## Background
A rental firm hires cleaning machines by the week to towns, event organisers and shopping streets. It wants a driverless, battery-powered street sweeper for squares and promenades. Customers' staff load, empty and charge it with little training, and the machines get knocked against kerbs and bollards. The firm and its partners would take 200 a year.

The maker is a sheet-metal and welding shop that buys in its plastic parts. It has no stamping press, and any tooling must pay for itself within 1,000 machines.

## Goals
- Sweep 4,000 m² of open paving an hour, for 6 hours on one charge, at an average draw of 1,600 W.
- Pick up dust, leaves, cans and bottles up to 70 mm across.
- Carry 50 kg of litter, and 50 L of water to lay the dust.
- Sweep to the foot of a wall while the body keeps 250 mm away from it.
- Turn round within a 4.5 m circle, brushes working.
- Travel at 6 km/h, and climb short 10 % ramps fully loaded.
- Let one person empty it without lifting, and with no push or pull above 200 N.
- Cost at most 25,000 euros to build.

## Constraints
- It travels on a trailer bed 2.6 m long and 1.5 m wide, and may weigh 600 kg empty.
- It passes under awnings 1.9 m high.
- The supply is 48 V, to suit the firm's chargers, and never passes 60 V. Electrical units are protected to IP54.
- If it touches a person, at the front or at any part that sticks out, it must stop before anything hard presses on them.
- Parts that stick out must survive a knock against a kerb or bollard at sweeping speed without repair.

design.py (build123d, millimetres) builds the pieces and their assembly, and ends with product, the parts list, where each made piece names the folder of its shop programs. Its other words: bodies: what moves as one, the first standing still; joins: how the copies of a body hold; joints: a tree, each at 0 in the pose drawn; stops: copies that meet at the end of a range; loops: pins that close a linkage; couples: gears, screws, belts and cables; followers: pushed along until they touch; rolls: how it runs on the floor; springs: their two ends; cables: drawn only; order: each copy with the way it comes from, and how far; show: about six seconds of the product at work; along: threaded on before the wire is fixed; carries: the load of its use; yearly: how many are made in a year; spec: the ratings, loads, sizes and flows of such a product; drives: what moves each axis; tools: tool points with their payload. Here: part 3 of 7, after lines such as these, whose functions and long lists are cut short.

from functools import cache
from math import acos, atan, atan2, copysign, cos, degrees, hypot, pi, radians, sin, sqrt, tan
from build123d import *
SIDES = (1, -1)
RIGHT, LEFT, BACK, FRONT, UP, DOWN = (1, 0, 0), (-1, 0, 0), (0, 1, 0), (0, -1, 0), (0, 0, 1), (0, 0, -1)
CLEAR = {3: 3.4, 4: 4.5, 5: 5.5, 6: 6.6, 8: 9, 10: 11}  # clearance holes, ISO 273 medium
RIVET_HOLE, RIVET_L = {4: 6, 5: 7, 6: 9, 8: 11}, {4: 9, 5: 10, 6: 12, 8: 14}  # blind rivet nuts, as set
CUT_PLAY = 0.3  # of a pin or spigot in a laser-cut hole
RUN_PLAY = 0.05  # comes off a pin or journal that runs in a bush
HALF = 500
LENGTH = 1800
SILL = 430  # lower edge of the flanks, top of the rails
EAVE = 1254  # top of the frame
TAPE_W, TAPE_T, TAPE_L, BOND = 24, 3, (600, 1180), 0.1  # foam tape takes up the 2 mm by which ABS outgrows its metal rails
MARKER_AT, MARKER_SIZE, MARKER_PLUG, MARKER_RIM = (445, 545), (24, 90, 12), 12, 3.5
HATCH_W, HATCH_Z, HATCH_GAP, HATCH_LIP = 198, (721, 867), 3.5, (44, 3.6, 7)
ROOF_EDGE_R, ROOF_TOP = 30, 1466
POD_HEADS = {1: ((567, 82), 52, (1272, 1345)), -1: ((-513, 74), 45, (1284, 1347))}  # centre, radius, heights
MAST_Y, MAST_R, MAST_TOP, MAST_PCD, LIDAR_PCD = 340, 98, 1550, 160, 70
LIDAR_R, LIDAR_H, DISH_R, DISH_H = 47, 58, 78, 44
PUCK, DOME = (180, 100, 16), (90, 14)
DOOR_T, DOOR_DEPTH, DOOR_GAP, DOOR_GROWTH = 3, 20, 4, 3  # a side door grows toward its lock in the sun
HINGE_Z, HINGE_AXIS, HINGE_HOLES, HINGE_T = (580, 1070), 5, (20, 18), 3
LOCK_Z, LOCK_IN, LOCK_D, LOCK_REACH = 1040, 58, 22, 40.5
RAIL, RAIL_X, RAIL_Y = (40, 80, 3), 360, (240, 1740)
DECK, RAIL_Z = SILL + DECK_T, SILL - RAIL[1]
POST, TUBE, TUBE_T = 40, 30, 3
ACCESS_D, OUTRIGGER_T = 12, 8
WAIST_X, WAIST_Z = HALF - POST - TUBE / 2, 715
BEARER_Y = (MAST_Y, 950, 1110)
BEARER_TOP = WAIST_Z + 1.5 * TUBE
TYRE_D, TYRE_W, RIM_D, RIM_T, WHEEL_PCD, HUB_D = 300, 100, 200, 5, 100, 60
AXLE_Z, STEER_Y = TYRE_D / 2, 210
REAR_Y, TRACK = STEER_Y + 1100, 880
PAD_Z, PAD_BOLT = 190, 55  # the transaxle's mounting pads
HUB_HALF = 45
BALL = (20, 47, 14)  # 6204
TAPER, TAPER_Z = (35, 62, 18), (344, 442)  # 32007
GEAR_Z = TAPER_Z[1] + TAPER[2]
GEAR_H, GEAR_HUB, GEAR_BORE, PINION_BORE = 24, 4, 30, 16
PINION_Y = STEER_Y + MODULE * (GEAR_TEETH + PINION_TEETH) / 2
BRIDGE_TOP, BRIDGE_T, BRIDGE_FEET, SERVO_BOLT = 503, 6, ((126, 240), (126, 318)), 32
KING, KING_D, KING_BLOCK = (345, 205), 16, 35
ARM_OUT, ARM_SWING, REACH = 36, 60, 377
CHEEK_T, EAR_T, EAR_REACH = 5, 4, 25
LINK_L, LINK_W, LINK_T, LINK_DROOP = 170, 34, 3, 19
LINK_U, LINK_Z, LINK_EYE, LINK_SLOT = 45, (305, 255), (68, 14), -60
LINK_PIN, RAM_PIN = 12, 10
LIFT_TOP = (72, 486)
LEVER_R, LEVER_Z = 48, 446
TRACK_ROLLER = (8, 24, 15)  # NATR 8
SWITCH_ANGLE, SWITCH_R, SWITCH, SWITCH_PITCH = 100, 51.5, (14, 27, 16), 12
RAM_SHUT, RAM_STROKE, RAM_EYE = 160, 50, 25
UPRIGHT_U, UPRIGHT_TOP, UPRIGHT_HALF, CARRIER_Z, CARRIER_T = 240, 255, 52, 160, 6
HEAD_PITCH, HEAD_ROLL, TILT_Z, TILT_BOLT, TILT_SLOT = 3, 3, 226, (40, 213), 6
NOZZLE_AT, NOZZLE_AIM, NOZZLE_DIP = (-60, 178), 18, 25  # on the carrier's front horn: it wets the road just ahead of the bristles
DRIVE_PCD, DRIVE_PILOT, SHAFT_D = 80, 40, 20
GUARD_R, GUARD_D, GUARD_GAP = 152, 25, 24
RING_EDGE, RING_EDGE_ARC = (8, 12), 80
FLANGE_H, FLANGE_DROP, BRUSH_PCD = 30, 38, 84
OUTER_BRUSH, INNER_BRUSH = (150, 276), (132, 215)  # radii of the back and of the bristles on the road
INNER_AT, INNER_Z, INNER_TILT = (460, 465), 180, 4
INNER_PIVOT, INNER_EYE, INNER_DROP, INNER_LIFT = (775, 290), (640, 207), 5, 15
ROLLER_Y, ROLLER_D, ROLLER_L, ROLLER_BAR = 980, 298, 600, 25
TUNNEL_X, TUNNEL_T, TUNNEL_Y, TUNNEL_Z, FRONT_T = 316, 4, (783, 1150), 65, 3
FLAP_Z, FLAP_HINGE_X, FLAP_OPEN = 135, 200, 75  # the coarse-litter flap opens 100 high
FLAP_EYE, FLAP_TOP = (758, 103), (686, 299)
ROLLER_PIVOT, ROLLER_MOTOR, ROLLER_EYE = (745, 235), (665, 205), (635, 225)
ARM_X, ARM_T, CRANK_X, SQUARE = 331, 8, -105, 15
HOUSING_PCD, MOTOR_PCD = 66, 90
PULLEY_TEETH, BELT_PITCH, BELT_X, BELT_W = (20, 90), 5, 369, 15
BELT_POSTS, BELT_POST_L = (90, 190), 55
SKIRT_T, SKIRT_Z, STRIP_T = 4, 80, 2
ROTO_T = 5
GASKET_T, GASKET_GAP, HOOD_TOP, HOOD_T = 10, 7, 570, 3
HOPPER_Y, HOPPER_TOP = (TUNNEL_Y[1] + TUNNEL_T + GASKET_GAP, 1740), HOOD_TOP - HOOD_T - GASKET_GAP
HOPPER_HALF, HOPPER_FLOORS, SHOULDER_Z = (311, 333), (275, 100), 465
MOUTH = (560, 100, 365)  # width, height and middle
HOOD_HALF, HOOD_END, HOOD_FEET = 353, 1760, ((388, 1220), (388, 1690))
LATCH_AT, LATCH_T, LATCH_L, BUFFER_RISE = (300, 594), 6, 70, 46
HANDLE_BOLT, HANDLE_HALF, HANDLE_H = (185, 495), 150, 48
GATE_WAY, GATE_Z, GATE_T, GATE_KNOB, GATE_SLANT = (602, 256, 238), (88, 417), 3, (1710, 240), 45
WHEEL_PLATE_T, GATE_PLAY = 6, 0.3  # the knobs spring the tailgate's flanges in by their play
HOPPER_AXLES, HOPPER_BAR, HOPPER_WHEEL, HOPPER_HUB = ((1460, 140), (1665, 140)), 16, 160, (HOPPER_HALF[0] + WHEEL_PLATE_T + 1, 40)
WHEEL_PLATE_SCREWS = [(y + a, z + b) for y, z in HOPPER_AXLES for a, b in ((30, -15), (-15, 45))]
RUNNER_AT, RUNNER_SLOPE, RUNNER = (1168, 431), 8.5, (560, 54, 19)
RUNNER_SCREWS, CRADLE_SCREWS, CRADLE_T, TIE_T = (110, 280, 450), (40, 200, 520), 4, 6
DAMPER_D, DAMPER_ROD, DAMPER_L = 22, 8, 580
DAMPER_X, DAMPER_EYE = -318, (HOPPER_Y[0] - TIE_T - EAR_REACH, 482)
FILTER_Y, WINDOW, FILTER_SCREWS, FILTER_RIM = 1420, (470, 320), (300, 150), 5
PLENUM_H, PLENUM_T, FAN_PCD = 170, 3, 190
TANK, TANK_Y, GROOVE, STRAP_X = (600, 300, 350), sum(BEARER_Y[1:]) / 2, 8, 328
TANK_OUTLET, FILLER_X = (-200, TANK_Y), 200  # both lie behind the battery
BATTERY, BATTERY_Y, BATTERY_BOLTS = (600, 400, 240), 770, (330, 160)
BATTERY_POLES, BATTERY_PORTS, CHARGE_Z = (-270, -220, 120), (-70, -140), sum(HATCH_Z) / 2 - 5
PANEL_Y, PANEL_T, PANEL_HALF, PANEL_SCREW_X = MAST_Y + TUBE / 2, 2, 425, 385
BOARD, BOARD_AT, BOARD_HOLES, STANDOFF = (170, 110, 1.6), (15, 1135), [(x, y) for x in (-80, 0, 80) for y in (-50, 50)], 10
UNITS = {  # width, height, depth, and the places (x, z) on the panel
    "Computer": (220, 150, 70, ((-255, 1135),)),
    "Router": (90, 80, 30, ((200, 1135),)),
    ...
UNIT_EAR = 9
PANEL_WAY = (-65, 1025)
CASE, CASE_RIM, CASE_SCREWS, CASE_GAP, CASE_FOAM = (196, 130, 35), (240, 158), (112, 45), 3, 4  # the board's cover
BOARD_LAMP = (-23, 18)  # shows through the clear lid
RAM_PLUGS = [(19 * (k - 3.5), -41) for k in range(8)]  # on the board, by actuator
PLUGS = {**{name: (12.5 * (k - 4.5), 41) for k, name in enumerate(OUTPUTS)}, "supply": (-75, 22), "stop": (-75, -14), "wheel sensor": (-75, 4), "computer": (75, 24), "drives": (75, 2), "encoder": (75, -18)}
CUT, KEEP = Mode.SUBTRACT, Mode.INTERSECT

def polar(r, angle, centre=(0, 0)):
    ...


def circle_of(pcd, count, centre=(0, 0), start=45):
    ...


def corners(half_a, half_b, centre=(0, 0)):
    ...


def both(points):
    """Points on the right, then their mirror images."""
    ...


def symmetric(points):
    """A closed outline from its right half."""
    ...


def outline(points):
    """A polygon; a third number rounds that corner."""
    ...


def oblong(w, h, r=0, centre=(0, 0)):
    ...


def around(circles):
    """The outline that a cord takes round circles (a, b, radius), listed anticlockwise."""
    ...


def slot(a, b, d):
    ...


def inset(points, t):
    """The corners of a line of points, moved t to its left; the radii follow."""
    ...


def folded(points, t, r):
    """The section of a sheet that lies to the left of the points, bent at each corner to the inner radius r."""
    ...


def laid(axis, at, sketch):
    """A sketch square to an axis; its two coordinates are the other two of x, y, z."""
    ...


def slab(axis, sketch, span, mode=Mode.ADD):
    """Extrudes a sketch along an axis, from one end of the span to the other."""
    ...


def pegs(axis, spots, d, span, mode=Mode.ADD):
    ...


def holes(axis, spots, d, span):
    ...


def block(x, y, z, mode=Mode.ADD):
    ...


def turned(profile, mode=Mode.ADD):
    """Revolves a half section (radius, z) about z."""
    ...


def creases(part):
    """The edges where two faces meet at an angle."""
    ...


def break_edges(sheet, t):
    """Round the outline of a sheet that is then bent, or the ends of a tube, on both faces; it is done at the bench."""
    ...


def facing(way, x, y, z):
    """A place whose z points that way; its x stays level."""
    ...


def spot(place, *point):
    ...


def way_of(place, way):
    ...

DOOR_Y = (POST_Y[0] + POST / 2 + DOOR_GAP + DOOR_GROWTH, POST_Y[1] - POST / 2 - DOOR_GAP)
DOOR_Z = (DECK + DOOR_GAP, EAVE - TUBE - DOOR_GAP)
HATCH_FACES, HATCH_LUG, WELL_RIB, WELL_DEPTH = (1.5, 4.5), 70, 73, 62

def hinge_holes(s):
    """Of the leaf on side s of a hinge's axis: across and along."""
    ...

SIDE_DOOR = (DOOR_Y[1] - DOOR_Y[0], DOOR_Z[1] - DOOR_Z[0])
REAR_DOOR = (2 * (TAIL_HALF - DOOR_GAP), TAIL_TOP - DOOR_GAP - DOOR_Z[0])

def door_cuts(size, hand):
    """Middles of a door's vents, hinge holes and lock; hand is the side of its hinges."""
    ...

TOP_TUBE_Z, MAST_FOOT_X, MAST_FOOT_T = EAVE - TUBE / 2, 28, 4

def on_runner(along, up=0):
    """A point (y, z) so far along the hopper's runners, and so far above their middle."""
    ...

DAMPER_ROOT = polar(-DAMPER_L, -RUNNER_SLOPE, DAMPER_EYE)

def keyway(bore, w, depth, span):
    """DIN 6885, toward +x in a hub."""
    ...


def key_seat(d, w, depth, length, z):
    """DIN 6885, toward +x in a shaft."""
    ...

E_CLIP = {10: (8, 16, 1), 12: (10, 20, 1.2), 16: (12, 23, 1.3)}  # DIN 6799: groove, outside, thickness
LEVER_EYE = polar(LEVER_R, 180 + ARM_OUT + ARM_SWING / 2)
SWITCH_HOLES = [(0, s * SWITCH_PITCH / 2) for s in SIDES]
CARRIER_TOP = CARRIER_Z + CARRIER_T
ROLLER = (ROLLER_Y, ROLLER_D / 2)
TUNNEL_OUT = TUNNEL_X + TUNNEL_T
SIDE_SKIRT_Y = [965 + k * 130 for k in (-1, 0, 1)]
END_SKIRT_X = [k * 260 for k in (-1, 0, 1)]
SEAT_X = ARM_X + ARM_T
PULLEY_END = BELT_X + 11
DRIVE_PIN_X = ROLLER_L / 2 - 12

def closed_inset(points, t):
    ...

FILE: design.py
@cache
def hopper_body(t):
    """Steps up over the axle; its shoulders lie on the cradle. The litter is thrown to the back and heaps there, above the mouth's sill."""
    (front, rear), (narrow, wide), (shelf, floor) = HOPPER_Y, HOPPER_HALF, HOPPER_FLOORS
    seat, step = rear - GASKET_GAP, GATE_WAY[2] + GATE_WAY[1] / 2 + 16  # the tailgate's gasket lies in a recess
    side = [(front, shelf, 15), (REAR_Y + 98, shelf, 25), (REAR_Y + 110, floor, 25), (seat, floor), (seat, step, 15), (rear, step + 12, 15), (rear, HOPPER_TOP, 20), (front, HOPPER_TOP, 20)]
    end = symmetric([(narrow, floor - 10), (narrow, SHOULDER_Z, 6), (wide, SHOULDER_Z, 10), (wide, HOPPER_TOP + 10)])
    with BuildPart() as body:
        slab("x", outline(closed_inset(side, t)), (-wide - 5, wide + 5))
        slab("y", outline(closed_inset(end, t)), (front - 5, rear + 5), KEEP)
        fillet(creases(body.part), 8 - t)
    return body.part


HOPPER_BOLTS = both([HANDLE_BOLT]) + both([(LATCH_AT[0], LATCH_AT[1] - LATCH_L)])
GATE_GASKET = (*GATE_WAY[:2], 12, 10)


def make_hopper():
    with BuildPart() as hopper:
        add(hopper_body(0))
        add(hopper_body(ROTO_T), mode=CUT)
        slab("y", oblong(*MOUTH[:2], 20, (0, MOUTH[2])), (HOPPER_Y[0], HOPPER_Y[0] + ROTO_T + 1), CUT)
        slab("z", oblong(*WINDOW, 30, (0, FILTER_Y)), (HOPPER_TOP - ROTO_T - 1, HOPPER_TOP), CUT)
        slab("y", oblong(*GATE_GASKET[:3], (0, GATE_WAY[2])), (HOPPER_Y[1] - GASKET_GAP - ROTO_T - 1, HOPPER_Y[1]), CUT)
        holes("x", WHEEL_PLATE_SCREWS, CLEAR[6], (-HOPPER_HALF[1], HOPPER_HALF[1]))
        holes("x", [GATE_KNOB], CLEAR[10], (-HOPPER_HALF[1], HOPPER_HALF[1]))
        holes("y", HOPPER_BOLTS, CLEAR[8], (HOPPER_Y[1] - ROTO_T - 1, HOPPER_Y[1]))
    return hopper.part


HOPPER_CLIP_X = sum(HOPPER_HUB) + 0.4


def make_hopper_axle():
    """A stub, plug welded into its wheel plate from behind and dressed flush; its shoulder is at z = 0."""
    r, journal, (groove, _, clip) = HOPPER_BAR / 2, (LINK_PIN - RUN_PLAY) / 2, E_CLIP[LINK_PIN]
    near = HOPPER_CLIP_X - HOPPER_HUB[0]
    far, root = near + clip + 0.05, 1 - WHEEL_PLATE_T
    with BuildPart() as axle:
        turned([(0, root), (r, root), (r, 0), (journal, 0), (journal, near), (groove / 2, near), (groove / 2, far), (journal, far), (journal, far + 2), (journal - 1, far + 3), (0, far + 3)])
    return axle.part


def make_wheel_plate():
    """Outside a wall of the hopper: it carries two wheels and a knob of the tailgate."""
    (front, z), (y, top) = HOPPER_AXLES[0], GATE_KNOB
    with BuildPart() as plate:
        slab("x", outline([(front - 30, z - 28, 12), (y + 14, z - 28, 12), (y + 14, top + 14, 12), (y - 24, top + 14, 12), (y - 60, z + 58, 20), (front - 30, z + 58, 12)]), (0, WHEEL_PLATE_T))
        slab("x", oblong(116, 46, 12, (front + 108, z + 15)), (0, WHEEL_PLATE_T), CUT)
        holes("x", HOPPER_AXLES, HOPPER_BAR + CUT_PLAY, (0, WHEEL_PLATE_T))
        holes("x", WHEEL_PLATE_SCREWS, 6, (0, WHEEL_PLATE_T))
        holes("x", [GATE_KNOB], 8, (0, WHEEL_PLATE_T))
    return plate.part


GATE_HALF = HOPPER_HALF[0] + WHEEL_PLATE_T + GATE_PLAY


def make_tailgate(broken=True):
    """Its slanted slots drop over the knobs' studs and draw it onto its gasket; the knobs clamp its flanges, and its top bears on the hopper's wall."""
    y, (low, high), r, lip = HOPPER_Y[1], GATE_Z, 5, 18
    front = GATE_KNOB[0] - 20
    with BuildPart() as gate:
        slab("y", oblong(2 * HOPPER_HALF[0], high - low - 2 * (r + 2), 3, (0, (low + high) / 2)), (y, y + GATE_T))
        slab("z", folded([(-GATE_HALF, front), (-GATE_HALF, y), (GATE_HALF, y), (GATE_HALF, front)], GATE_T, r), (low + 42, GATE_KNOB[1] + 50))
        slab("x", folded([(y + lip, low), (y + GATE_T, low), (y + GATE_T, high), (y + lip, high)], GATE_T, r), (35 - GATE_HALF, GATE_HALF - 35))
        slab("x", slot(GATE_KNOB, polar(-50, GATE_SLANT, GATE_KNOB), CLEAR[8]), (-HALF, HALF), CUT)
        if broken:
            break_edges(gate.part, GATE_T)
    return gate.part


def make_gate_gasket():
    return gasket(*GATE_GASKET)


CRADLE_X = RAIL_X - RAIL[0] / 2 - RUNNER[2]


def make_cradle_cheek():
    """A shoulder of the hopper lies on its upper edge, which is led in at the rear."""
    front, rear = HOPPER_Y[0], on_runner(RUNNER[0])[0]
    with BuildPart() as cheek:
        slab("x", outline([(front, SHOULDER_Z), (front, on_runner(0, -20)[1], 4), (*on_runner(RUNNER[0], -20), 8), (rear, SHOULDER_Z - 15, 8), (rear - 45, SHOULDER_Z, 40)]), (0, CRADLE_T))
        slab("x", outline([(rear - 330, SHOULDER_Z - 25, 8), (*on_runner(230, 20), 8), (*on_runner(RUNNER[0] - 45, 20), 8), (rear - 45, SHOULDER_Z - 25, 8)]), (0, CRADLE_T), CUT)
        holes("x", [on_runner(along) for along in CRADLE_SCREWS], CLEAR[6], (0, CRADLE_T))
    return cheek.part


def make_cradle_tie():
    """Joins the cheeks; the hopper's nose stops on it, and its ear carries the damper's clevis."""
    with BuildPart() as tie:
        slab("y", oblong(2 * CRADLE_X, 36, 3, (0, SHOULDER_Z - 8)), (HOPPER_Y[0] - TIE_T, HOPPER_Y[0]))
        slab("y", oblong(KING_BLOCK, 36, 3, (DAMPER_X, DAMPER_EYE[1])), (HOPPER_Y[0] - TIE_T, HOPPER_Y[0]))
    return tie.part


def make_latch_post():
    """Stands on the hood's rear edge; its origin is on the knob's axis, and the rear door's buffer bears on its top."""
    foot = HOOD_TOP - LATCH_AT[1]
    with BuildPart() as plate:
        slab("z", around([(0, BUFFER_RISE, 16), (-35, foot, 0), (35, foot, 0)]), (-10, 0))
        holes("z", [(0, 0)], 8, (-10, 0))
    return plate.part


def make_hopper_latch():
    """Its knob draws it against a strike bolt of the hopper, which is set once to that moulding's length, within 6 either way."""
    with BuildPart() as latch:
        slab("z", around([(0, 0, 20), (0, -LATCH_L, 14)]), (0, LATCH_T))
        holes("z", [(0, 0)], 8 + CUT_PLAY, (0, LATCH_T))
    return latch.part


MOUTH_GASKET, HOOD_GASKET = (*MOUTH[:2], 20, 14), (*WINDOW, 30, 20)


def gasket(w, h, r, band, t=GASKET_T):
    """Soft polyurethane foam, squeezed by about a third at 4 kPa."""
    with BuildPart() as part:
        slab("z", oblong(w + 2 * band, h + 2 * band, r + band), (0, t))
        slab("z", oblong(w, h, r), (0, t), CUT)
    return part.part


def make_mouth_gasket():
    return gasket(*MOUTH_GASKET)


def make_hood_gasket():
    return gasket(*HOOD_GASKET)

def make_hood(broken=True):
    """Seals on the hopper and carries the filter."""
    leg, foot, under = HOOD_HALF, HOOD_FEET[0][0] + 16, HOOD_TOP - HOOD_T
    with BuildPart() as hood:
        slab("y", folded([(-foot, DECK), (-leg, DECK), (-leg, under), (leg, under), (leg, DECK), (foot, DECK)], HOOD_T, 3), (HOOD_FEET[0][1] - 50, HOOD_END))
        slab("z", oblong(*WINDOW, 30, (0, FILTER_Y)), (under, HOOD_TOP), CUT)
        holes("z", corners(*FILTER_SCREWS, (0, FILTER_Y)), 6, (under, HOOD_TOP))
        holes("z", both(HOOD_FEET), CLEAR[6], (DECK, DECK + HOOD_T))
        if broken:
            break_edges(hood.part, HOOD_T)
    return hood.part


PLENUM_RIM = (2 * FILTER_SCREWS[0] + 36, WINDOW[1] + 140)
SHAKER_WAY = (190, -90)


@cache
def lid_body(t, w, h, high, corner, edge, foot):
    """A formed lid on its flange as a solid, t inside its surface."""
    with BuildPart() as body:
        extrude(oblong(w - 2 * t, h - 2 * t, corner - t), high - t, taper=4)
        fillet(body.edges().group_by(Axis.Z)[-1], edge - t)
        block((-w, w), (-h, h), (-10, PLENUM_T - t))
        fillet([e for e in body.edges().filter_by_position(Axis.Z, PLENUM_T - t - 0.01, PLENUM_T - t + 0.01) if abs(e.center().X) < w - 1 and abs(e.center().Y) < h - 1], foot + t)
    return body.part


def plenum_body(t):
    return lid_body(t, WINDOW[0] + 80, WINDOW[1] + 80, PLENUM_H, 50, 20, 5)


def make_plenum():
    """The lid over the filter's clean side."""
    with BuildPart() as lid:
        add(plenum_body(0))
        add(plenum_body(PLENUM_T), mode=CUT)
        slab("z", oblong(*PLENUM_RIM), (0, PLENUM_H), KEEP)
        holes("z", corners(*FILTER_SCREWS), CLEAR[6], (0, PLENUM_T))
        holes("z", [(0, 0)], 130, (PLENUM_H - PLENUM_T, PLENUM_H))
        holes("z", circle_of(FAN_PCD, 4), CLEAR[6], (PLENUM_H - PLENUM_T, PLENUM_H))
        holes("z", [SHAKER_WAY], 12, (PLENUM_H - PLENUM_T, PLENUM_H))
    return lid.part


@cache
def tank_body(t):
    """Grooved for the bearers below and the straps above."""
    w, l, h = TANK
    groove = inset([(-29, -6), (-14, GROOVE, 5), (14, GROOVE, 5), (29, -6)], t)
    with BuildPart() as body:
        block((t - w / 2, w / 2 - t), (t - l / 2, l / 2 - t), (t, h - t))
        fillet(body.edges(), 30 - t)
        for y in BEARER_Y[1:]:
            slab("x", outline([(y - TANK_Y + a, b, r) for a, b, r in groove]), (-w, w), CUT)
            slab("x", outline([(y - TANK_Y + a, h - b, r) for a, b, r in groove]), (-w, w), CUT)
    return body.part


def make_tank():
    with BuildPart() as tank:
        add(tank_body(0))
        add(tank_body(ROTO_T), mode=CUT)
        holes("z", [(FILLER_X, 0)], 80, (TANK[2] - ROTO_T - 1, TANK[2]))
        holes("z", [(TANK_OUTLET[0], 0)], 26, (0, ROTO_T + 1))
    return tank.part


def make_tank_strap():
    leg, top = TANK[0] / 2 + 0.5, TANK[2] - 2 * GROOVE
    with BuildPart() as strap:
        slab("y", folded([(-STRAP_X - 14, 0), (-leg, 0), (-leg, top), (leg, top), (leg, 0), (STRAP_X + 14, 0)], 2, 3), (-12, 12))
        holes("z", both([(STRAP_X, 0)]), CLEAR[6], (0, 2))
    return strap.part


PANEL_FACE = PANEL_Y + PANEL_T
PANEL_SCREWS = both([(PANEL_SCREW_X, BEARER_TOP - TUBE / 2), (PANEL_SCREW_X, TOP_TUBE_Z)])
UNIT_SCREWS = [(x + s * (w / 2 + UNIT_EAR / 2 + 1), z) for w, _, _, places in UNITS.values() for x, z in places for s in SIDES]
BOARD_SCREWS = [(BOARD_AT[0] + x, BOARD_AT[1] + z) for x, z in BOARD_HOLES]
CASE_POSTS, CASE_POST_D = corners(*CASE_SCREWS, BOARD_AT), 7.1


def make_panel():
    with BuildPart() as panel:
        slab("y", oblong(2 * PANEL_HALF, EAVE - 2 - BEARER_TOP + TUBE, 10, (0, (EAVE - 2 + BEARER_TOP - TUBE) / 2)), (0, PANEL_T))
        holes("y", [PANEL_WAY], 44, (0, PANEL_T))
        holes("y", PANEL_SCREWS, CLEAR[6], (0, PANEL_T))
        holes("y", UNIT_SCREWS, RIVET_HOLE[4], (0, PANEL_T))
        holes("y", CASE_POSTS, CASE_POST_D, (0, PANEL_T))
        holes("y", BOARD_SCREWS, 4.2, (0, PANEL_T))
    return panel.part


CASE_WINDOW, LID, LID_T, LID_POST = (164, 96, 6), (240, 112, 6), 3, 35
LID_Z = PLENUM_T + BOND + LID_POST
CASE_GASKET, CABLE_SEAL = (CASE[0] + 7, CASE[1] + 7, 17, 8), (180, 112, 6)
SEAL_HOLES = [(24, BOARD_LAMP), *((5, at) for at in RAM_PLUGS), *((5 if name in ("supply", "stop", "wheel sensor") else 4, at) for name, at in PLUGS.items())]


def case_body(t):
    return lid_body(t, *CASE, 14, 8, 3)


def make_board_cover():
    """Fingers reach every socket through its window."""
    with BuildPart() as cover:
        add(case_body(0))
        add(case_body(PLENUM_T), mode=CUT)
        slab("z", oblong(*CASE_RIM), (0, CASE[2]), KEEP)
        holes("z", corners(*CASE_SCREWS), CLEAR[4], (0, PLENUM_T))
        slab("z", oblong(*CASE_WINDOW), (CASE[2] - PLENUM_T, CASE[2]), CUT)
    return cover.part


def make_board_lid():
    """Goes on after the plugs; each lead is laid into its notch from the edge."""
    with BuildPart() as lid:
        slab("z", oblong(*LID), (0, LID_T))
        for x, y in [*RAM_PLUGS, *PLUGS.values()]:
            slab("z", slot((x, y), (x, 2 * y) if abs(y) > 30 else (2 * x, y), 6), (0, LID_T), CUT)
        holes("z", corners(*CASE_SCREWS), CLEAR[4], (0, LID_T))
    return lid.part


def make_cover_gasket():
    return gasket(*CASE_GASKET, CASE_FOAM)


def make_cable_seal():
    """Foam under the lid. A knife cut, which closes again, runs from the edge to each lead's hole, and is left out"""
    with BuildPart() as seal:
        slab("z", oblong(*CABLE_SEAL), (0, CASE_FOAM))
        for d, at in SEAL_HOLES:
            holes("z", [at], d, (0, CASE_FOAM))
    return seal.part


def make_controller_board():
    with BuildPart() as board:
        slab("z", oblong(*BOARD[:2], 3), (0, BOARD[2]))
        holes("z", BOARD_HOLES, 3.2, (0, BOARD[2]))
    return board.part


# ---------------------------------------------------------------- standard parts


@cache
def cap_screw(d, length):
    head, key = {3: (5.5, 2.5), 4: (7, 3), 5: (8.5, 4), 6: (10, 5), 8: (13, 6), 10: (16, 8)}[d]
    with BuildPart() as screw:
        turned([(0, -length), (d / 2 - 0.4, -length), (d / 2, 0.4 - length), (d / 2, 0), (head / 2, 0), (head / 2, 0.9 * d), (head / 2 - 0.1 * d, d), (0, d)])
        with BuildSketch(Plane.XY.offset(d)):
            RegularPolygon(key / 2, 6, major_radius=False)
        extrude(amount=-0.55 * d, mode=CUT)
    return screw.part


@cache
def button_screw(d, length):
    head, high, key = {5: (9.5, 2.75, 3), 6: (10.5, 3.3, 4)}[d]
    with BuildPart() as screw:
        turned([(0, -length), (d / 2 - 0.4, -length), (d / 2, 0.4 - length), (d / 2, 0), (head / 2, 0), (head / 2, 0.2 * high), (0.38 * head, 0.7 * high), (0.26 * head, high), (0, high)])
        with BuildSketch(Plane.XY.offset(high)):
            RegularPolygon(key / 2, 6, major_radius=False)
        extrude(amount=-0.6 * high, mode=CUT)
    return screw.part


def hexagon(across, span):
    with BuildSketch() as sketch:
        RegularPolygon(across / 2, 6, major_radius=False)
    slab("z", sketch.sketch, span)


@cache
def hex_bolt(d, length):
    with BuildPart() as bolt:
        hexagon({8: 13, 10: 16}[d], (0, {8: 5.3, 10: 6.4}[d]))
        pegs("z", [(0, 0)], d, (-length, 0))
    return bolt.part


@cache
def nut(d, across, high):
    with BuildPart() as part:
        hexagon(across, (0, high))
        holes("z", [(0, 0)], d, (0, high))
    return part.part


@cache
def ring(bore, d, high):
    with BuildPart() as part:
        pegs("z", [(0, 0)], d, (0, high))
        if bore:
            holes("z", [(0, 0)], bore, (0, high))
    return part.part


@cache
def lathed(*profile):
    """A round bought part, from its half section."""
    with BuildPart() as part:
        turned(profile)
    return part.part


def flanged_bush(bore, d, length, flange):
    return lathed((bore / 2, 2), (flange / 2, 2), (flange / 2, 0), (d / 2, 0), (d / 2, -length), (bore / 2, -length))


def bearing_ring(inner):
    """6204-2RS; the inner ring is drawn with its row of balls."""
    bore, d, w = BALL
    race, crest = (14.3, 18.3) if inner else (14.6, 18.6)
    back = bore / 2 if inner else d / 2
    return lathed((back, 0), (race, 0), (race, 3), (crest, w / 2), (race, w - 3), (race, w), (back, w))


def grommet(hole, grip):
    r = hole / 2
    return lathed((r - 3, 2), (r + 3, 2), (r + 3, 0), (r, 0), (r, -grip), (1.1 * r, -grip), (1.05 * r, -grip - 2), (r - 3, -grip - 2))


def rivet_nut(d):
    """Without its small head and its bulge"""
    r, length, thread = RIVET_HOLE[d] / 2, RIVET_L[d], 1.25 * d
    return lathed((d / 2 + 0.2, 0), (r, 0), (r, -length), (d / 2, -length), (d / 2, thread - length), (d / 2 + 0.2, thread - length))


def make_wing_nut():
    with BuildPart() as part:
        slab("y", outline(symmetric([(5, 2.7), (15, 10), (15, 13.8), (10, 15.6), (5, 7.8)])), (-1.2, 1.2))
        turned([(0, 0), (6, 0), (4.8, 7.8), (0, 7.8)])
        holes("z", [(0, 0)], 6, (0, 16))
    return part.part


def make_latch_knob():
    with BuildPart() as knob:
        turned([(0, -16), (4, -16), (4, 0), (8, 0), (8, 11), (20, 14, 2), (20, 25, 3), (0, 25)])
        holes("z", circle_of(48, 7), 14, (5, 25))
    return knob.part


def make_hopper_wheel():
    r, hub = HOPPER_WHEEL / 2, HOPPER_HUB[1]
    return lathed((6, 0), (15, 0), (15, 18), (r - 22, 18), (r - 22, 6), (r, 6, 8), (r, hub - 4, 8), (r - 22, hub - 4), (r - 22, 24), (15, 24), (15, hub), (6, hub))


def brick(w, l, h):
    with BuildPart() as part:
        block((-w / 2, w / 2), (0, l), (0, h))
    return part.part


def hex_spacer(d, across, length):
    with BuildPart() as post:
        hexagon(across, (0, length))
        pegs("z", [(0, 0)], d, (-8, 0))
        holes("z", [(0, 0)], d, (length - 2 * d, length))
    return post.part


def tape(length):
    with BuildPart() as strip:
        slab("z", oblong(TAPE_W, length), (0, TAPE_T))
    return strip.part


def make_hopper_handle():
    """It lies on z = 0"""
    with BuildPart() as handle:
        slab("y", folded([(-HANDLE_HALF, 0), (-HANDLE_HALF, HANDLE_H - 16), (HANDLE_HALF, HANDLE_H - 16), (HANDLE_HALF, 0)], 16, 12), (-11, 11))
        for s in SIDES:
            slab("z", slot((s * (HANDLE_HALF + 8), 0), (s * HANDLE_BOLT[0], 0), 32), (0, 3))
        holes("z", both([(HANDLE_BOLT[0], 0)]), CLEAR[8], (0, 3))
    return handle.part


def make_runner():
    """The fixed channel, along x, its back at z = 0; its rollers and end stops are left out"""
    length, high, deep = RUNNER
    with BuildPart() as channel:
        slab("x", oblong(high, deep - 2, 3, (0, deep / 2 - 1)), (0, length))
        slab("x", outline(symmetric([(high / 2 - 3.9, 3), (high / 2 - 3.9, deep - 4.9), (high / 2 - 8.9, deep - 4.9), (high / 2 - 8.9, deep)])), (0, length), CUT)
        holes("z", [(x, 0) for x in RUNNER_SCREWS], CLEAR[6], (0, 3))
    return channel.part


def make_runner_bar():
    """The channel's screws are reached through it; the lever at its end frees its lock"""
    length, high, deep = RUNNER
    edge, neck = high / 2 - 4, high / 2 - 9
    with BuildPart() as bar:
        slab("x", outline(symmetric([(neck, 8), (neck, 3.1), (edge, 3.1), (edge, deep - 5), (neck, deep - 5), (neck, deep)])), (0, length))
        slab("z", slot((length - 8, 0), (length + 20, 0), 14), (9, 15))
        holes("z", [(x, 0) for x in RUNNER_SCREWS], ACCESS_D, (0, deep))
        holes("z", [(x, 0) for x in CRADLE_SCREWS], 6, (0, deep))
    return bar.part


def damper_eye():
    pegs("y", [(0, 0)], 20, (-RAM_EYE / 2, RAM_EYE / 2))
    holes("y", [(0, 0)], RAM_PIN, (-RAM_EYE, RAM_EYE))


def make_damper():
    """Along x from its eye"""
    with BuildPart() as tube:
        pegs("x", [(0, 0)], 12, (0, 25))
        pegs("x", [(0, 0)], DAMPER_D, (25, DAMPER_L - 30))
        holes("x", [(0, 0)], DAMPER_ROD + 0.1, (35, DAMPER_L))
        damper_eye()
    return tube.part


def make_damper_rod():
    with BuildPart() as rod:
        pegs("x", [(0, 0)], DAMPER_ROD, (50 - DAMPER_L, 0))
        damper_eye()
    return rod.part


def make_arm_switch():
    """Looks at the yoke's lobe, along y; its trip point is set within the play of its screws"""
    with BuildPart() as switch:
        slab("z", oblong(*SWITCH[:2], 2), (0, SWITCH[2]))
        holes("z", SWITCH_HOLES, CLEAR[4], (0, SWITCH[2]))
    return switch.part


def make_track_roller():
    """Its screw clamps the inner ring and the side washers; the outer ring, which runs on needles, is drawn in one with them"""
    bore, r, w = TRACK_ROLLER[0] / 2, TRACK_ROLLER[1] / 2, TRACK_ROLLER[2]
    return lathed((bore, 0), (9.5, 0), (9.5, 0.5), (r, 0.5), (r, w - 0.5), (9.5, w - 0.5), (9.5, w), (bore, w))


def make_ring_edge():
    """A small rubber profile, bent round the guard ring"""
    deep, high = RING_EDGE
    with BuildPart() as edge:
        with BuildSketch(Plane.XZ.rotated((0, 0, -RING_EDGE_ARC))):
            add(oblong(2 * deep, high, 4, (GUARD_R + GUARD_D / 2, 0)))
            with Locations((GUARD_R, 0)):
                Circle(GUARD_D / 2 + BOND, mode=CUT)
        revolve(axis=Axis.Z, revolution_arc=2 * RING_EDGE_ARC)
    return edge.part


def make_strainer():
    """The spigot, the cock with its lever, and the bowl"""
    with BuildPart() as unit:
        turned([(0, 15), (9.5, 15), (11.2, 9), (10.4, 9), (10.4, 0), (18, 0), (18, -40), (26, -40), (26, -68), (22, -68), (22, -102, 8), (0, -102)])
        pegs("x", [(0, -22)], 12, (-32, 0))
        slab("x", slot((0, -22), (0, -62), 14), (-38, -32))
    return unit.part


@cache
def e_clip(d):
    groove, outside, t = E_CLIP[d]
    with BuildPart() as clip:
        add(ring(groove, outside, t))
        block((0, outside), (-0.42 * groove, 0.42 * groove), (0, t), CUT)
    return clip.part


@cache
def key(w, h, length):
    """DIN 6885 A, along z, its underside at x = 0."""
    with BuildPart() as part:
        slab("x", oblong(w, length, w / 2), (0, h))
    return part.part


def make_collar():
    with BuildPart() as collar:
        add(ring(ROLLER_BAR, 40, 16))
        holes("x", [(0, 8)], 8, (0, 21))
    return collar.part


def make_collar_screw():
    with BuildPart() as screw:
        turned([(0, -8), (3.4, -8), (4, -7.4), (4, 0), (0, 0)])
        with BuildSketch():
            RegularPolygon(2, 6, major_radius=False)
        extrude(amount=-3, mode=CUT)
    return screw.part


def make_stem_nut():
    with BuildPart() as part:
        add(lathed((15, 0), (19, 0), (22.5, 2), (22.5, 9), (15, 9)))
        with PolarLocations(22.5, 4):
            Box(4, 5, 20, mode=CUT)
    return part.part


# ---------------------------------------------------------------- bought units


RIM_RIB = [(RIM_D / 2, 14), (RIM_D / 2 + 8, 12), (RIM_D / 2 + 8, -12), (RIM_D / 2, -14)]  # the tyre is moulded over it


def make_tyre():
    r, half = TYRE_D / 2, TYRE_W / 2
    with BuildPart() as tyre:
        turned([(RIM_D / 2, -half), (r - 22, -half, 30), (r, 9 - half, 8), (r, half - 9, 8), (r - 22, half, 30), (RIM_D / 2, half), *RIM_RIB])
        for s in SIDES:
            with PolarLocations(r, 18, 5 * s):
                with Locations(Pos(0, 0, s * 32) * Rot(s * 14, 0, 0)):
                    Box(16, 9, 52, mode=CUT)
    return tyre.part


def make_rim():
    r, half, t = RIM_D / 2, TYRE_W / 2 - 2, RIM_T / 2
    with BuildPart() as rim:
        turned([(HUB_D / 2, -t), (r - 4, -t, 6), (r - 4, -half), (r, -half), *reversed(RIM_RIB), (r, half), (r - 4, half), (r - 4, t, 6), (HUB_D / 2, t)])
        holes("z", circle_of(WHEEL_PCD, 4), CLEAR[10], (-t, t))
    return rim.part


AXLE_END = TRACK / 2 - 42
TRACTION_MOTOR = (-86, 26)


def make_transaxle():
    with BuildPart() as case:
        slab("x", around([(0, 0, 90), (*TRACTION_MOTOR, 64)]), (-60, 60))
        fillet(case.edges().filter_by(Plane.YZ), 12)
        pegs("x", [(0, 0)], 50, (-AXLE_END, AXLE_END))
        pegs("x", [TRACTION_MOTOR], 120, (60, 280))
        pegs("x", [TRACTION_MOTOR], 100, (-125, -60))
        slab("x", slot(polar(46, 90, TRACTION_MOTOR), (20, 80), 14), (-112, -104))  # the brake's hand release
        for s in SIDES:
            x, top = (s * (RAIL_X - 20), s * (RAIL_X + 20)), PAD_Z - AXLE_Z
            block(x, (-PAD_BOLT - 15, PAD_BOLT + 15), (top - 12, top))
            block(x, (-22, 22), (0, top))
            holes("x", [(0, 0)], 30.1, (s * (AXLE_END - 90), s * AXLE_END))
        holes("z", corners(RAIL_X, PAD_BOLT), CLEAR[10], (0, PAD_Z))
    return case.part


def make_half_shaft():
    """Its origin is the middle of the wheel."""
    face, root = -RIM_T / 2, AXLE_END - 89.8 - TRACK / 2
    with BuildPart() as shaft:
        turned([(0, root), (15, root), (15, -41.8), (24, -41.8), (24, face - 14), (62, face - 14), (62, face), (HUB_D / 2 - 0.1, face), (HUB_D / 2 - 0.1, 8, 3), (0, 8)])
        holes("z", circle_of(WHEEL_PCD, 4), 10, (face - 14, face))
    return shaft.part


def make_actuator():
    """Along x from its rear eye, the pin along y, the motor toward +z"""
    with BuildPart() as case:
        slab("y", around([(0, 0, 11), (23, -11, 0), (23, 11, 0)]), (-RAM_EYE / 2, RAM_EYE / 2))
        slab("x", around([(0, 0, 17), (0, 36, 17)]), (22, 54))
        pegs("x", [(0, 0)], 32, (54, RAM_SHUT - 24))
        pegs("x", [(0, 36)], 33, (54, 122))
        holes("x", [(0, 0)], RAM_EYE + 0.1, (RAM_SHUT - 103, RAM_SHUT))
        holes("y", [(0, 0)], RAM_PIN, (-20, 20))
    return case.part


def make_actuator_rod():
    with BuildPart() as rod:
        pegs("x", [(0, 0)], RAM_EYE, (-102, 11))
        chamfer(rod.edges().sort_by(Axis.X)[-1], 3)
        holes("y", [(0, 0)], RAM_PIN, (-20, 20))
    return rod.part


def drive_face():
    """The pilot, output bore and tapped holes that both kinds of brush gearmotor have at z = 0."""
    pegs("z", [(0, 0)], DRIVE_PILOT, (-4, 0))
    holes("z", [(0, 0)], 25.1, (-4, 35.2))
    holes("z", circle_of(DRIVE_PCD, 4), 6, (0, 14))


def make_outer_gearmotor():
    with BuildPart() as case:
        turned([(0, 0), (50, 0), (50, 68, 4), (40, 68), (40, 146, 5), (0, 146)])
        block((-66, -40), (-14, 14), (15, 45))
        drive_face()
    return case.part


def make_inner_gearmotor():
    with BuildPart() as case:
        slab("z", oblong(96, 96, 22), (0, 60))
        pegs("x", [(0, 31)], 56, (-175, -40))
        drive_face()
    return case.part


KEY_Z = FLANGE_H / 2 - FLANGE_DROP - CARRIER_T


def make_brush_shaft():
    end = 0.5 - FLANGE_DROP - CARRIER_T
    with BuildPart() as shaft:
        turned([(0, end), (SHAFT_D / 2 - 0.5, end), (SHAFT_D / 2, end + 0.5), (SHAFT_D / 2, end + FLANGE_H - 0.5), (12.5, end + FLANGE_H - 0.5), (12.5, 35), (0, 35)])
        key_seat(SHAFT_D, 6, 3.5, 22, KEY_Z)
        holes("z", [(0, 0)], 8, (end, end + 20))
    return shaft.part


BACK_H = 26


def brush_back(r):
    """Its top face is at z = 0."""
    with BuildPart() as back:
        turned([(20, 0), (0.62 * r, 0, 60), (r, -10, 5), (r, -BACK_H), (r - 48, -BACK_H), (r - 66, -8), (20, -8)])
        holes("z", circle_of(BRUSH_PCD, 3, start=60), CLEAR[8], (-8, 0))
    return back.part


def bristles(radii, high, tufts):
    """A splayed skirt of tufts, their tips at z = 0."""
    star = lambda z, r, deep: laid("z", z, outline([polar(r - deep * (k % 2), 180 * k / tufts) for k in range(2 * tufts)]))
    back, tips = radii
    with BuildPart() as skirt:
        loft([star(0, tips, 26), star(high, back - 4, 8)], ruled=True)
        turned([(0, 0), (tips - 62, 0), (back - 44, high), (0, high)], CUT)
    return skirt.part


def make_roller_brush():
    """Eight chevron rows on a plastic tube; a slot in its end insert takes the drive pin"""
    row = lambda z, a: laid("z", z, outline([polar(48, a - 7), polar(ROLLER_D / 2, a - 5), polar(ROLLER_D / 2, a + 5), polar(48, a + 7)]))
    half = ROLLER_L / 2
    with BuildPart() as roller:
        pegs("z", [(0, 0)], 104, (-half, half))
        for k in range(8):
            loft([row(z, 45 * k + a) for z, a in ((2 - half, 0), (0, 18), (half - 2, 0))], ruled=True)
        holes("z", [(0, 0)], 88, (40 - half, half - 40))
        holes("z", [(0, 0)], ROLLER_BAR + 0.2, (-half, half))
        block((-28, 28), (-4.1, 4.1), (DRIVE_PIN_X - 4, half), CUT)
    return roller.part


def make_roller_motor():
    with BuildPart() as case:
        turned([(0, 5), (25, 5), (25, 0), (55, 0), (55, -170, 6), (42, -170), (42, -195, 6), (0, -195)])
        holes("z", [(0, 0)], 18.1, (-40.2, 5))
        holes("z", circle_of(MOTOR_PCD, 4), 8, (-14, 0))
    return case.part


def motor_shaft(d, body, shoulder, end, key_w, key_l, tap):
    """Out of a motor's face at z = 0, with a keyed seat and a tapped end."""
    with BuildPart() as shaft:
        turned([(0, -40), (body / 2, -40), (body / 2, shoulder), (d / 2, shoulder), (d / 2, end - 0.5), (0, end - 0.5)])
        key_seat(d, key_w, 3, key_l, (shoulder + end) / 2)
        holes("z", [(0, 0)], tap, (end - 16, end))
    return shaft.part


PULLEY_R = [teeth * BELT_PITCH / (2 * pi) - 0.6 for teeth in PULLEY_TEETH]


def pulley(k, bore, key_w, key_depth, hub):
    """HTD 5M, about the belt's middle"""
    r, teeth, half = PULLEY_R[k], PULLEY_TEETH[k], BELT_W / 2 + 2
    with BuildPart() as wheel:
        pegs("z", [(0, 0)], 2 * r, (-half, half))
        holes("z", circle_of(2 * r - 1.2, teeth), 3.1, (-half, half))
        pegs("z", [(0, 0)], bore + 10, (hub, PULLEY_END - BELT_X))
        if k:
            holes("z", circle_of(r * 1.15, 6), 32, (-half, half))
        else:
            for s in SIDES:
                pegs("z", [(0, 0)], 2 * r + 7, (s * half, s * (half + 1.5)))
        holes("z", [(0, 0)], bore, (-30, 30))
        keyway(bore, key_w, key_depth, (-30, 30))
    return wheel.part


def make_belt():
    """Its back alone, without the teeth"""
    loop = lambda t: around([(*ROLLER_MOTOR, PULLEY_R[0] + t), (*ROLLER, PULLEY_R[1] + t)])
    with BuildPart() as belt:
        slab("x", loop(2), (-BELT_W / 2, BELT_W / 2))
        slab("x", loop(0), (-BELT_W / 2, BELT_W / 2), CUT)
    return belt.part


def make_steering_servo():
    with BuildPart() as case:
        slab("z", oblong(80, 80, 8), (0, 10))
        turned([(0, -4), (25, -4), (25, 0), (35, 0), (35, 75), (32, 75), (32, 150), (34, 150), (34, 180, 4), (0, 180)])
        holes("z", [(0, 0)], 20.1, (-4, 40.2))
        holes("z", corners(SERVO_BOLT, SERVO_BOLT), CLEAR[6], (0, 10))
    return case.part


def make_steering_encoder():
    with BuildPart() as case:
        slab("z", oblong(68, 18, 9), (0, 3))
        turned([(0, -7), (10, -7), (10, 0), (21, 0), (21, 24, 3), (0, 24)])
        holes("z", both([(28, 0)]), CLEAR[4], (0, 3))
    return case.part


def make_nozzle():
    """Its swivel tip points toward +x."""
    with BuildPart() as nozzle:
        hexagon(17, (0, 8))
        turned([(0, -20), (3, -20), (3, -CARRIER_T), (6, -CARRIER_T), (6, 0), (7, 8), (7, 23, 5), (0, 23)])
        with Locations(Pos(0, 0, 15) * Rot(0, 90 - NOZZLE_DIP, 0)):
            Cone(5, 4, 16, align=(Align.CENTER, Align.CENTER, Align.MIN))
    return nozzle.part


def make_hinge_fixed():
    """Its axis is y, its mounting plane z = 0; this leaf lies toward +x"""
    with BuildPart() as leaf:
        slab("z", oblong(24, 56, 4, (17.5, 0)), (0, HINGE_T))
        for s in SIDES:
            slab("y", around([(0, HINGE_AXIS, 4.8), (12, 0.2, 0), (12, HINGE_T, 0)]), (s * 12.2, s * 26))
        pegs("y", [(0, HINGE_AXIS)], 4.9, (-13, 13))
        holes("z", hinge_holes(1), CLEAR[5], (0, HINGE_T))
    return leaf.part


def make_hinge_moving():
    with BuildPart() as leaf:
        slab("z", oblong(24, 56, 4, (-17.5, 0)), (0, HINGE_T))
        slab("y", around([(0, HINGE_AXIS, 4.8), (-12, HINGE_T, 0), (-12, 0.2, 0)]), (-12, 12))
        holes("y", [(0, HINGE_AXIS)], 5, (-13, 13))
        holes("z", hinge_holes(-1), CLEAR[5], (0, HINGE_T))
    return leaf.part


def make_lock_handle():
    """It hangs toward -y when the door is locked."""
    with BuildPart() as handle:
        turned([(0, 38), (13, 38, 4), (13, 6.2), (6, 6.2), (6, -LOCK_REACH), (0, -LOCK_REACH)])
        slab("z", around([(0, 0, 11), (0, -115, 9)]), (25, 37))
        block((-4, 4), (-4, 4), (-LOCK_REACH - 3.8, -LOCK_REACH))
        holes("z", [(0, 0)], 5, (-LOCK_REACH - 4, 10 - LOCK_REACH))
    return handle.part


def make_marker():
    w, h, deep = MARKER_SIZE
    with BuildPart() as lamp:
        slab("z", oblong(w, h, 9), (0, deep))
        fillet(lamp.edges().group_by(Axis.Z)[-1], 5)
        pegs("z", [(0, 0)], MARKER_PLUG, (-14, 0))
    return lamp.part


def make_marker_bezel():
    w, h, deep = MARKER_SIZE
    with BuildPart() as bezel:
        slab("z", oblong(w + 2 * MARKER_RIM, h + 2 * MARKER_RIM, 9 + MARKER_RIM), (0, deep / 2))
        fillet(bezel.edges().group_by(Axis.Z)[-1], 2)
        slab("z", oblong(w, h, 9), (0, deep), CUT)
    return bezel.part


def make_puck_antenna():
    w, l, h = PUCK
    with BuildPart() as puck:
        for z, size in ((0, 1), (0.5 * h, 0.6), (h, 0.2)):
            with BuildSketch(Plane.XY.offset(z)):
                Ellipse(size * w / 2, size * l / 2)
        loft()
        pegs("z", [(0, 0)], 12, (-14, 0))
    return puck.part


def make_lidar():
    with BuildPart() as base:
        turned([(0, 0), (LIDAR_R + 4, 0), (LIDAR_R + 2, 15, 2), (0, 15)])
        holes("z", circle_of(LIDAR_PCD, 4), 4, (0, 9))
    return base.part


def unit(w, h, deep, fins=0):
    """A box with two screw ears, lying on z = 0"""
    with BuildPart() as box:
        slab("z", oblong(w, h, 4), (0, deep))
        slab("z", oblong(w + 2 * UNIT_EAR + 3, min(h, 40), 3), (0, 3))
        holes("z", both([(w / 2 + UNIT_EAR / 2 + 1, 0)]), CLEAR[4], (0, 3))
        for k in range(fins):
            x = (k + 0.5 - fins / 2) * (w - 12) / fins
            block((x - 3, x + 3), (-h, h), (deep - 8, deep), CUT)
    return box.part


def make_battery():
    w, l, h = BATTERY
    with BuildPart() as pack:
        slab("z", oblong(w, l, 10), (0, h - 20))
        slab("z", oblong(w + 6, l + 6, 13), (h - 20, h))
        slab("z", oblong(2 * BATTERY_BOLTS[0] + 28, 2 * BATTERY_BOLTS[1] + 40, 8), (0, 4))
        holes("z", corners(*BATTERY_BOLTS), CLEAR[8], (0, 4))
        pegs("y", [(x, h - 60) for x in BATTERY_POLES], 26, (-l / 2 - 16, -l / 2))
        pegs("y", [(x, h - 60) for x in BATTERY_PORTS], 14, (-l / 2 - 16, -l / 2))
    return pack.part


def make_filter():
    """A pleated panel in a frame with a rubber rim, and a bar for the shaker"""
    (w, l), high, pleats = WINDOW, 100, 28
    zigzag = [(w * (k / (2 * pleats) - 0.5), 8 + (high - 16) * (k % 2)) for k in range(2 * pleats + 1)]
    with BuildPart() as panel:
        slab("z", oblong(*PLENUM_RIM, 10), (0, FILTER_RIM))
        slab("z", oblong(w + 16, l + 16, 8), (0, high))
        slab("z", oblong(w - 2, l), (0, high), CUT)
        slab("y", outline([*zigzag, *((x, z + 7) for x, z in reversed(zigzag))]), (-l / 2, l / 2))
        block((-w / 2, w / 2), (-130, -50), (high, high + 6))
        holes("z", corners(*FILTER_SCREWS), CLEAR[6], (0, FILTER_RIM))
        holes("z", [(110 + s * 48, -90) for s in SIDES], 5, (high, high + 6))
    return panel.part


def footed(d, length):
    """A small motor unit along x, on a foot with two holes"""
    with BuildPart() as body:
        slab("z", oblong(min(d, 40), 112, 6), (0, 3))
        pegs("x", [(0, d / 2 + 1)], d, (-length / 2, length / 2))
        holes("z", [(0, s * 48) for s in SIDES], CLEAR[5], (0, 3))
    return body.part


def make_blower():
    """A scroll with its outlet toward +y and its motor on top"""
    scroll = lambda t: around([(0, 0, 118 - t), (12, 0, 130 - t - 0.5), (140 - t, 250, 0), (10 + t, 250, 0)])
    with BuildPart() as case:
        turned([(0, 0), (FAN_PCD / 2 + 12, 0), (FAN_PCD / 2 + 12, 12), (0, 12)])
        slab("z", scroll(0), (12, 112))
        slab("z", scroll(3), (15, 109), CUT)
        for x in range(22, 135, 11):  # the outlet's grille
            block((x - 1.5, x + 1.5), (246, 250), (12, 112))
        turned([(0, 112), (52, 112), (52, 200, 8), (0, 200)])
        holes("z", [(0, 0)], 126, (0, 15))
        holes("z", [(0, 0)], 14.1, (109, 150.2))
        holes("z", circle_of(FAN_PCD, 4), 6, (0, 12))
    return case.part


def make_impeller():
    with BuildPart() as wheel:
        turned([(0, 98), (100, 98), (100, 101), (14, 101), (14, 108.8), (7, 108.8), (7, 150), (0, 150)])
        with Locations((0, 0, 60)):
            with PolarLocations(80, 10):
                Box(44, 2, 78, rotation=(0, 0, 35))
    return wheel.part


# ---------------------------------------------------------------- places

OUT = {1: RIGHT, -1: LEFT}
HANDED = {1: Rot(0, 0, 0), -1: Rot(0, 0, 180)}
WHEELS = [facing(LEFT, 0, STEER_Y, AXLE_Z), *(facing(OUT[s], s * TRACK / 2, REAR_Y, AXLE_Z) for s in SIDES)]
STEM, SERVO = Pos(0, STEER_Y), facing(DOWN, 0, PINION_Y, BRIDGE_TOP)
TAPERS = [STEM * Pos(0, 0, TAPER_Z[0]), facing(DOWN, 0, STEER_Y, GEAR_Z)]
PINION_Z = GEAR_Z + GEAR_HUB - 1
ARMS = {s: Pos(s * KING[0], KING[1]) * Rot(0, 0, 90 - s * (90 + ARM_OUT)) for s in SIDES}
HEAD_PLATES = [ARMS[s] * Pos(UPRIGHT_U, 0, TILT_Z) * Rot(0, HEAD_PITCH, 0) for s in SIDES]
HEADS = [plate * Rot(s * HEAD_ROLL, 0, 0) * Pos(REACH - UPRIGHT_U, 0, -TILT_BOLT[1]) for s, plate in zip(SIDES, HEAD_PLATES)]
TILT_BOLTS = [head * facing(LEFT, UPRIGHT_U - REACH - CARRIER_T, v, z) for head in HEADS for v, z in both([TILT_BOLT])]
NOZZLES = [head * Pos(NOZZLE_AT[0], -s * NOZZLE_AT[1], CARRIER_Z) * Rot(0, 0, -s * NOZZLE_AIM) * Rot(180, 0, 0) for s, head in zip(SIDES, HEADS)]
INNER_PLATES = [Pos(s * INNER_AT[0], INNER_AT[1], INNER_Z) * Rot(INNER_TILT, 0, 0) for s in SIDES]
LINKS = [ARMS[s] * Pos(LINK_U, 0, z) * Rot(0, LINK_DROOP, 0) for s in SIDES for z in LINK_Z]

DRIVES = [*(head * Pos(0, 0, CARRIER_TOP) for head in HEADS), *(plate * Pos(0, 0, CARRIER_T) * HANDED[s] for s, plate in zip(SIDES, INNER_PLATES))]
FLANGES = [drive * Pos(0, 0, -FLANGE_DROP - CARRIER_T) for drive in DRIVES]
BRISTLE_H = [  # the lowest tips touch the road
    int((spot(flange, 0, 0, -BACK_H)[2] - tips * hypot(*way_of(flange, UP)[:2])) / way_of(flange, UP)[2]) for flange, (_, tips) in zip(FLANGES[::2], (OUTER_BRUSH, INNER_BRUSH))
]
ROLL, MOTOR = facing(RIGHT, 0, *ROLLER), facing(RIGHT, ARM_X, *ROLLER_MOTOR)
HOUSINGS = [facing(RIGHT, SEAT_X, *ROLLER), facing(RIGHT, -SEAT_X, *ROLLER) * Rot(180, 0, 0)]
BEARINGS = [*(facing(OUT[s], s * (HUB_HALF - BALL[2]), STEER_Y, AXLE_Z) for s in SIDES), *HOUSINGS]
SKIRTS = [
    (facing(RIGHT, TUNNEL_OUT, SIDE_SKIRT_Y[1], SKIRT_Z), SIDE_SKIRT_Y),
    (facing(LEFT, -TUNNEL_OUT - TUNNEL_T, SIDE_SKIRT_Y[1], SKIRT_Z), SIDE_SKIRT_Y),
    (facing(FRONT, 0, TUNNEL_Y[0], SKIRT_Z), END_SKIRT_X),
    (facing(BACK, 0, TUNNEL_Y[1] + TUNNEL_T, SKIRT_Z), END_SKIRT_X),
]
BELT_COVER = facing(RIGHT, SEAT_X + BELT_POST_L + DOOR_T, 0, 0)
FLAP_HINGES = [facing(FRONT, s * FLAP_HINGE_X, TUNNEL_Y[0], FLAP_Z) * Rot(0, 0, 90) for s in SIDES]
FILTER = Pos(0, FILTER_Y, HOOD_TOP)
PLENUM = FILTER * Pos(0, 0, FILTER_RIM)
FAN, SHAKER = PLENUM * Pos(0, 0, PLENUM_H), FILTER * Pos(110, -90, 106) * Rot(0, 0, 90)
DOORS = [  # place, size, side of the hinges
    *((facing(OUT[s], s * HALF, sum(DOOR_Y) / 2, sum(DOOR_Z) / 2), SIDE_DOOR, s) for s in SIDES),
    (facing(BACK, 0, LENGTH, DOOR_Z[0] + REAR_DOOR[1] / 2), REAR_DOOR, 1),
]
HINGES = [place * Pos(hand * (w + DOOR_GAP) / 2, z - place.position.Z) * HANDED[hand] for place, (w, _), hand in DOORS for z in HINGE_Z]
LOCKS = [place * Pos(*door_cuts(size, hand)[2]) for place, size, hand in DOORS]
BUFFER_L = HALF - DOOR_T - WAIST_X - TUBE / 2 + 1
BUFFERS = [*(facing(OUT[-s], s * (HALF - DOOR_T), DOOR_Y[0] + LOCK_IN + 8, WAIST_Z) for s in SIDES), *(facing(FRONT, s * LATCH_AT[0], LENGTH - DOOR_T, LATCH_AT[1] + BUFFER_RISE) for s in SIDES)]
POD_SOCKETS = {s: facing(DOWN, *POD_HEADS[s][0], POD_HEADS[s][2][0]) for s in SIDES}
CONTROLLER = facing(BACK, BOARD_AT[0], PANEL_Y + STANDOFF, BOARD_AT[1])
BOARD_COVER = facing(BACK, BOARD_AT[0], PANEL_FACE + CASE_GAP, BOARD_AT[1])
LATCHES = [facing(BACK, x, HOOD_END, z) for x, z in both([LATCH_AT])]
HOPPER_BACK = [facing(BACK, x, HOPPER_Y[1], z) for x, z in HOPPER_BOLTS]
HOPPER_NUTS = [*(p * facing(DOWN, 0, 0, -ROTO_T) for p in HOPPER_BACK), *HOPPER_BACK[2:]]
CHARGE_SOCKET = facing(FRONT, 0, WELL_DEPTH - 3, CHARGE_Z)
CATCH_X, WELL_SILL = 35, HATCH_Z[0] - 0.5
MAST = Pos(0, MAST_Y, ROOF_TOP)
LIDAR = Pos(0, MAST_Y, MAST_TOP)
SWING_Z, HANG_Z = LEVER_Z + KING_BLOCK / 2, SILL - EAR_REACH
ANCHOR = (KING[0] - 45, KING[1] - LEVER_R / 2 + RAM_SHUT + RAM_STROKE - 1)
RAMS = [  # rear eye, rod eye, the side that the motor lies on, where the clevis is fixed, the way of the pins
    *(((s * ANCHOR[0], ANCHOR[1], SWING_Z), spot(ARMS[s], LEVER_EYE[0], s * LEVER_EYE[1], SWING_Z), OUT[s], BACK, UP) for s in SIDES),
    *((spot(ARMS[s], LIFT_TOP[0], 0, LIFT_TOP[1]), spot(upper, LINK_EYE[0], 0, LINK_EYE[1]), way_of(ARMS[s], RIGHT), way_of(ARMS[s], LEFT), way_of(ARMS[s], (0, -s, 0))) for s, upper in zip(SIDES, LINKS[::2])),
    *(((s * INNER_AT[0], INNER_EYE[0], HANG_Z), (s * INNER_AT[0], *INNER_EYE), FRONT, UP, OUT[s]) for s in SIDES),
    ((CRANK_X, ROLLER_EYE[0], HANG_Z), (CRANK_X, *ROLLER_EYE), FRONT, UP, RIGHT),
    ((0, *FLAP_TOP), (0, *FLAP_EYE), FRONT, UP, RIGHT),
]
DAMPER = ((DAMPER_X, *DAMPER_ROOT), (DAMPER_X, *DAMPER_EYE), UP)


def framed(origin, x_dir, z_dir):
    return Location(Plane(origin, x_dir=x_dir, z_dir=z_dir))


def ram_place(ram, eye):
    along = (Vector(ram[1]) - Vector(ram[0])).normalized()
    return framed(ram[eye], along, Vector(ram[2]) - along * along.dot(Vector(ram[2])))


# A pin's place is the middle of its joint: it goes in from +z, and its clip from -x.
RAM_PINS = [framed(eye, way, ram[4]) for ram in RAMS for eye, way in ((ram[0], ram[3]), (ram[1], UP if ram[4] != UP else BACK))]
DAMPER_PINS = [framed(DAMPER[0], FRONT, RIGHT), framed(DAMPER[1], BACK, LEFT)]
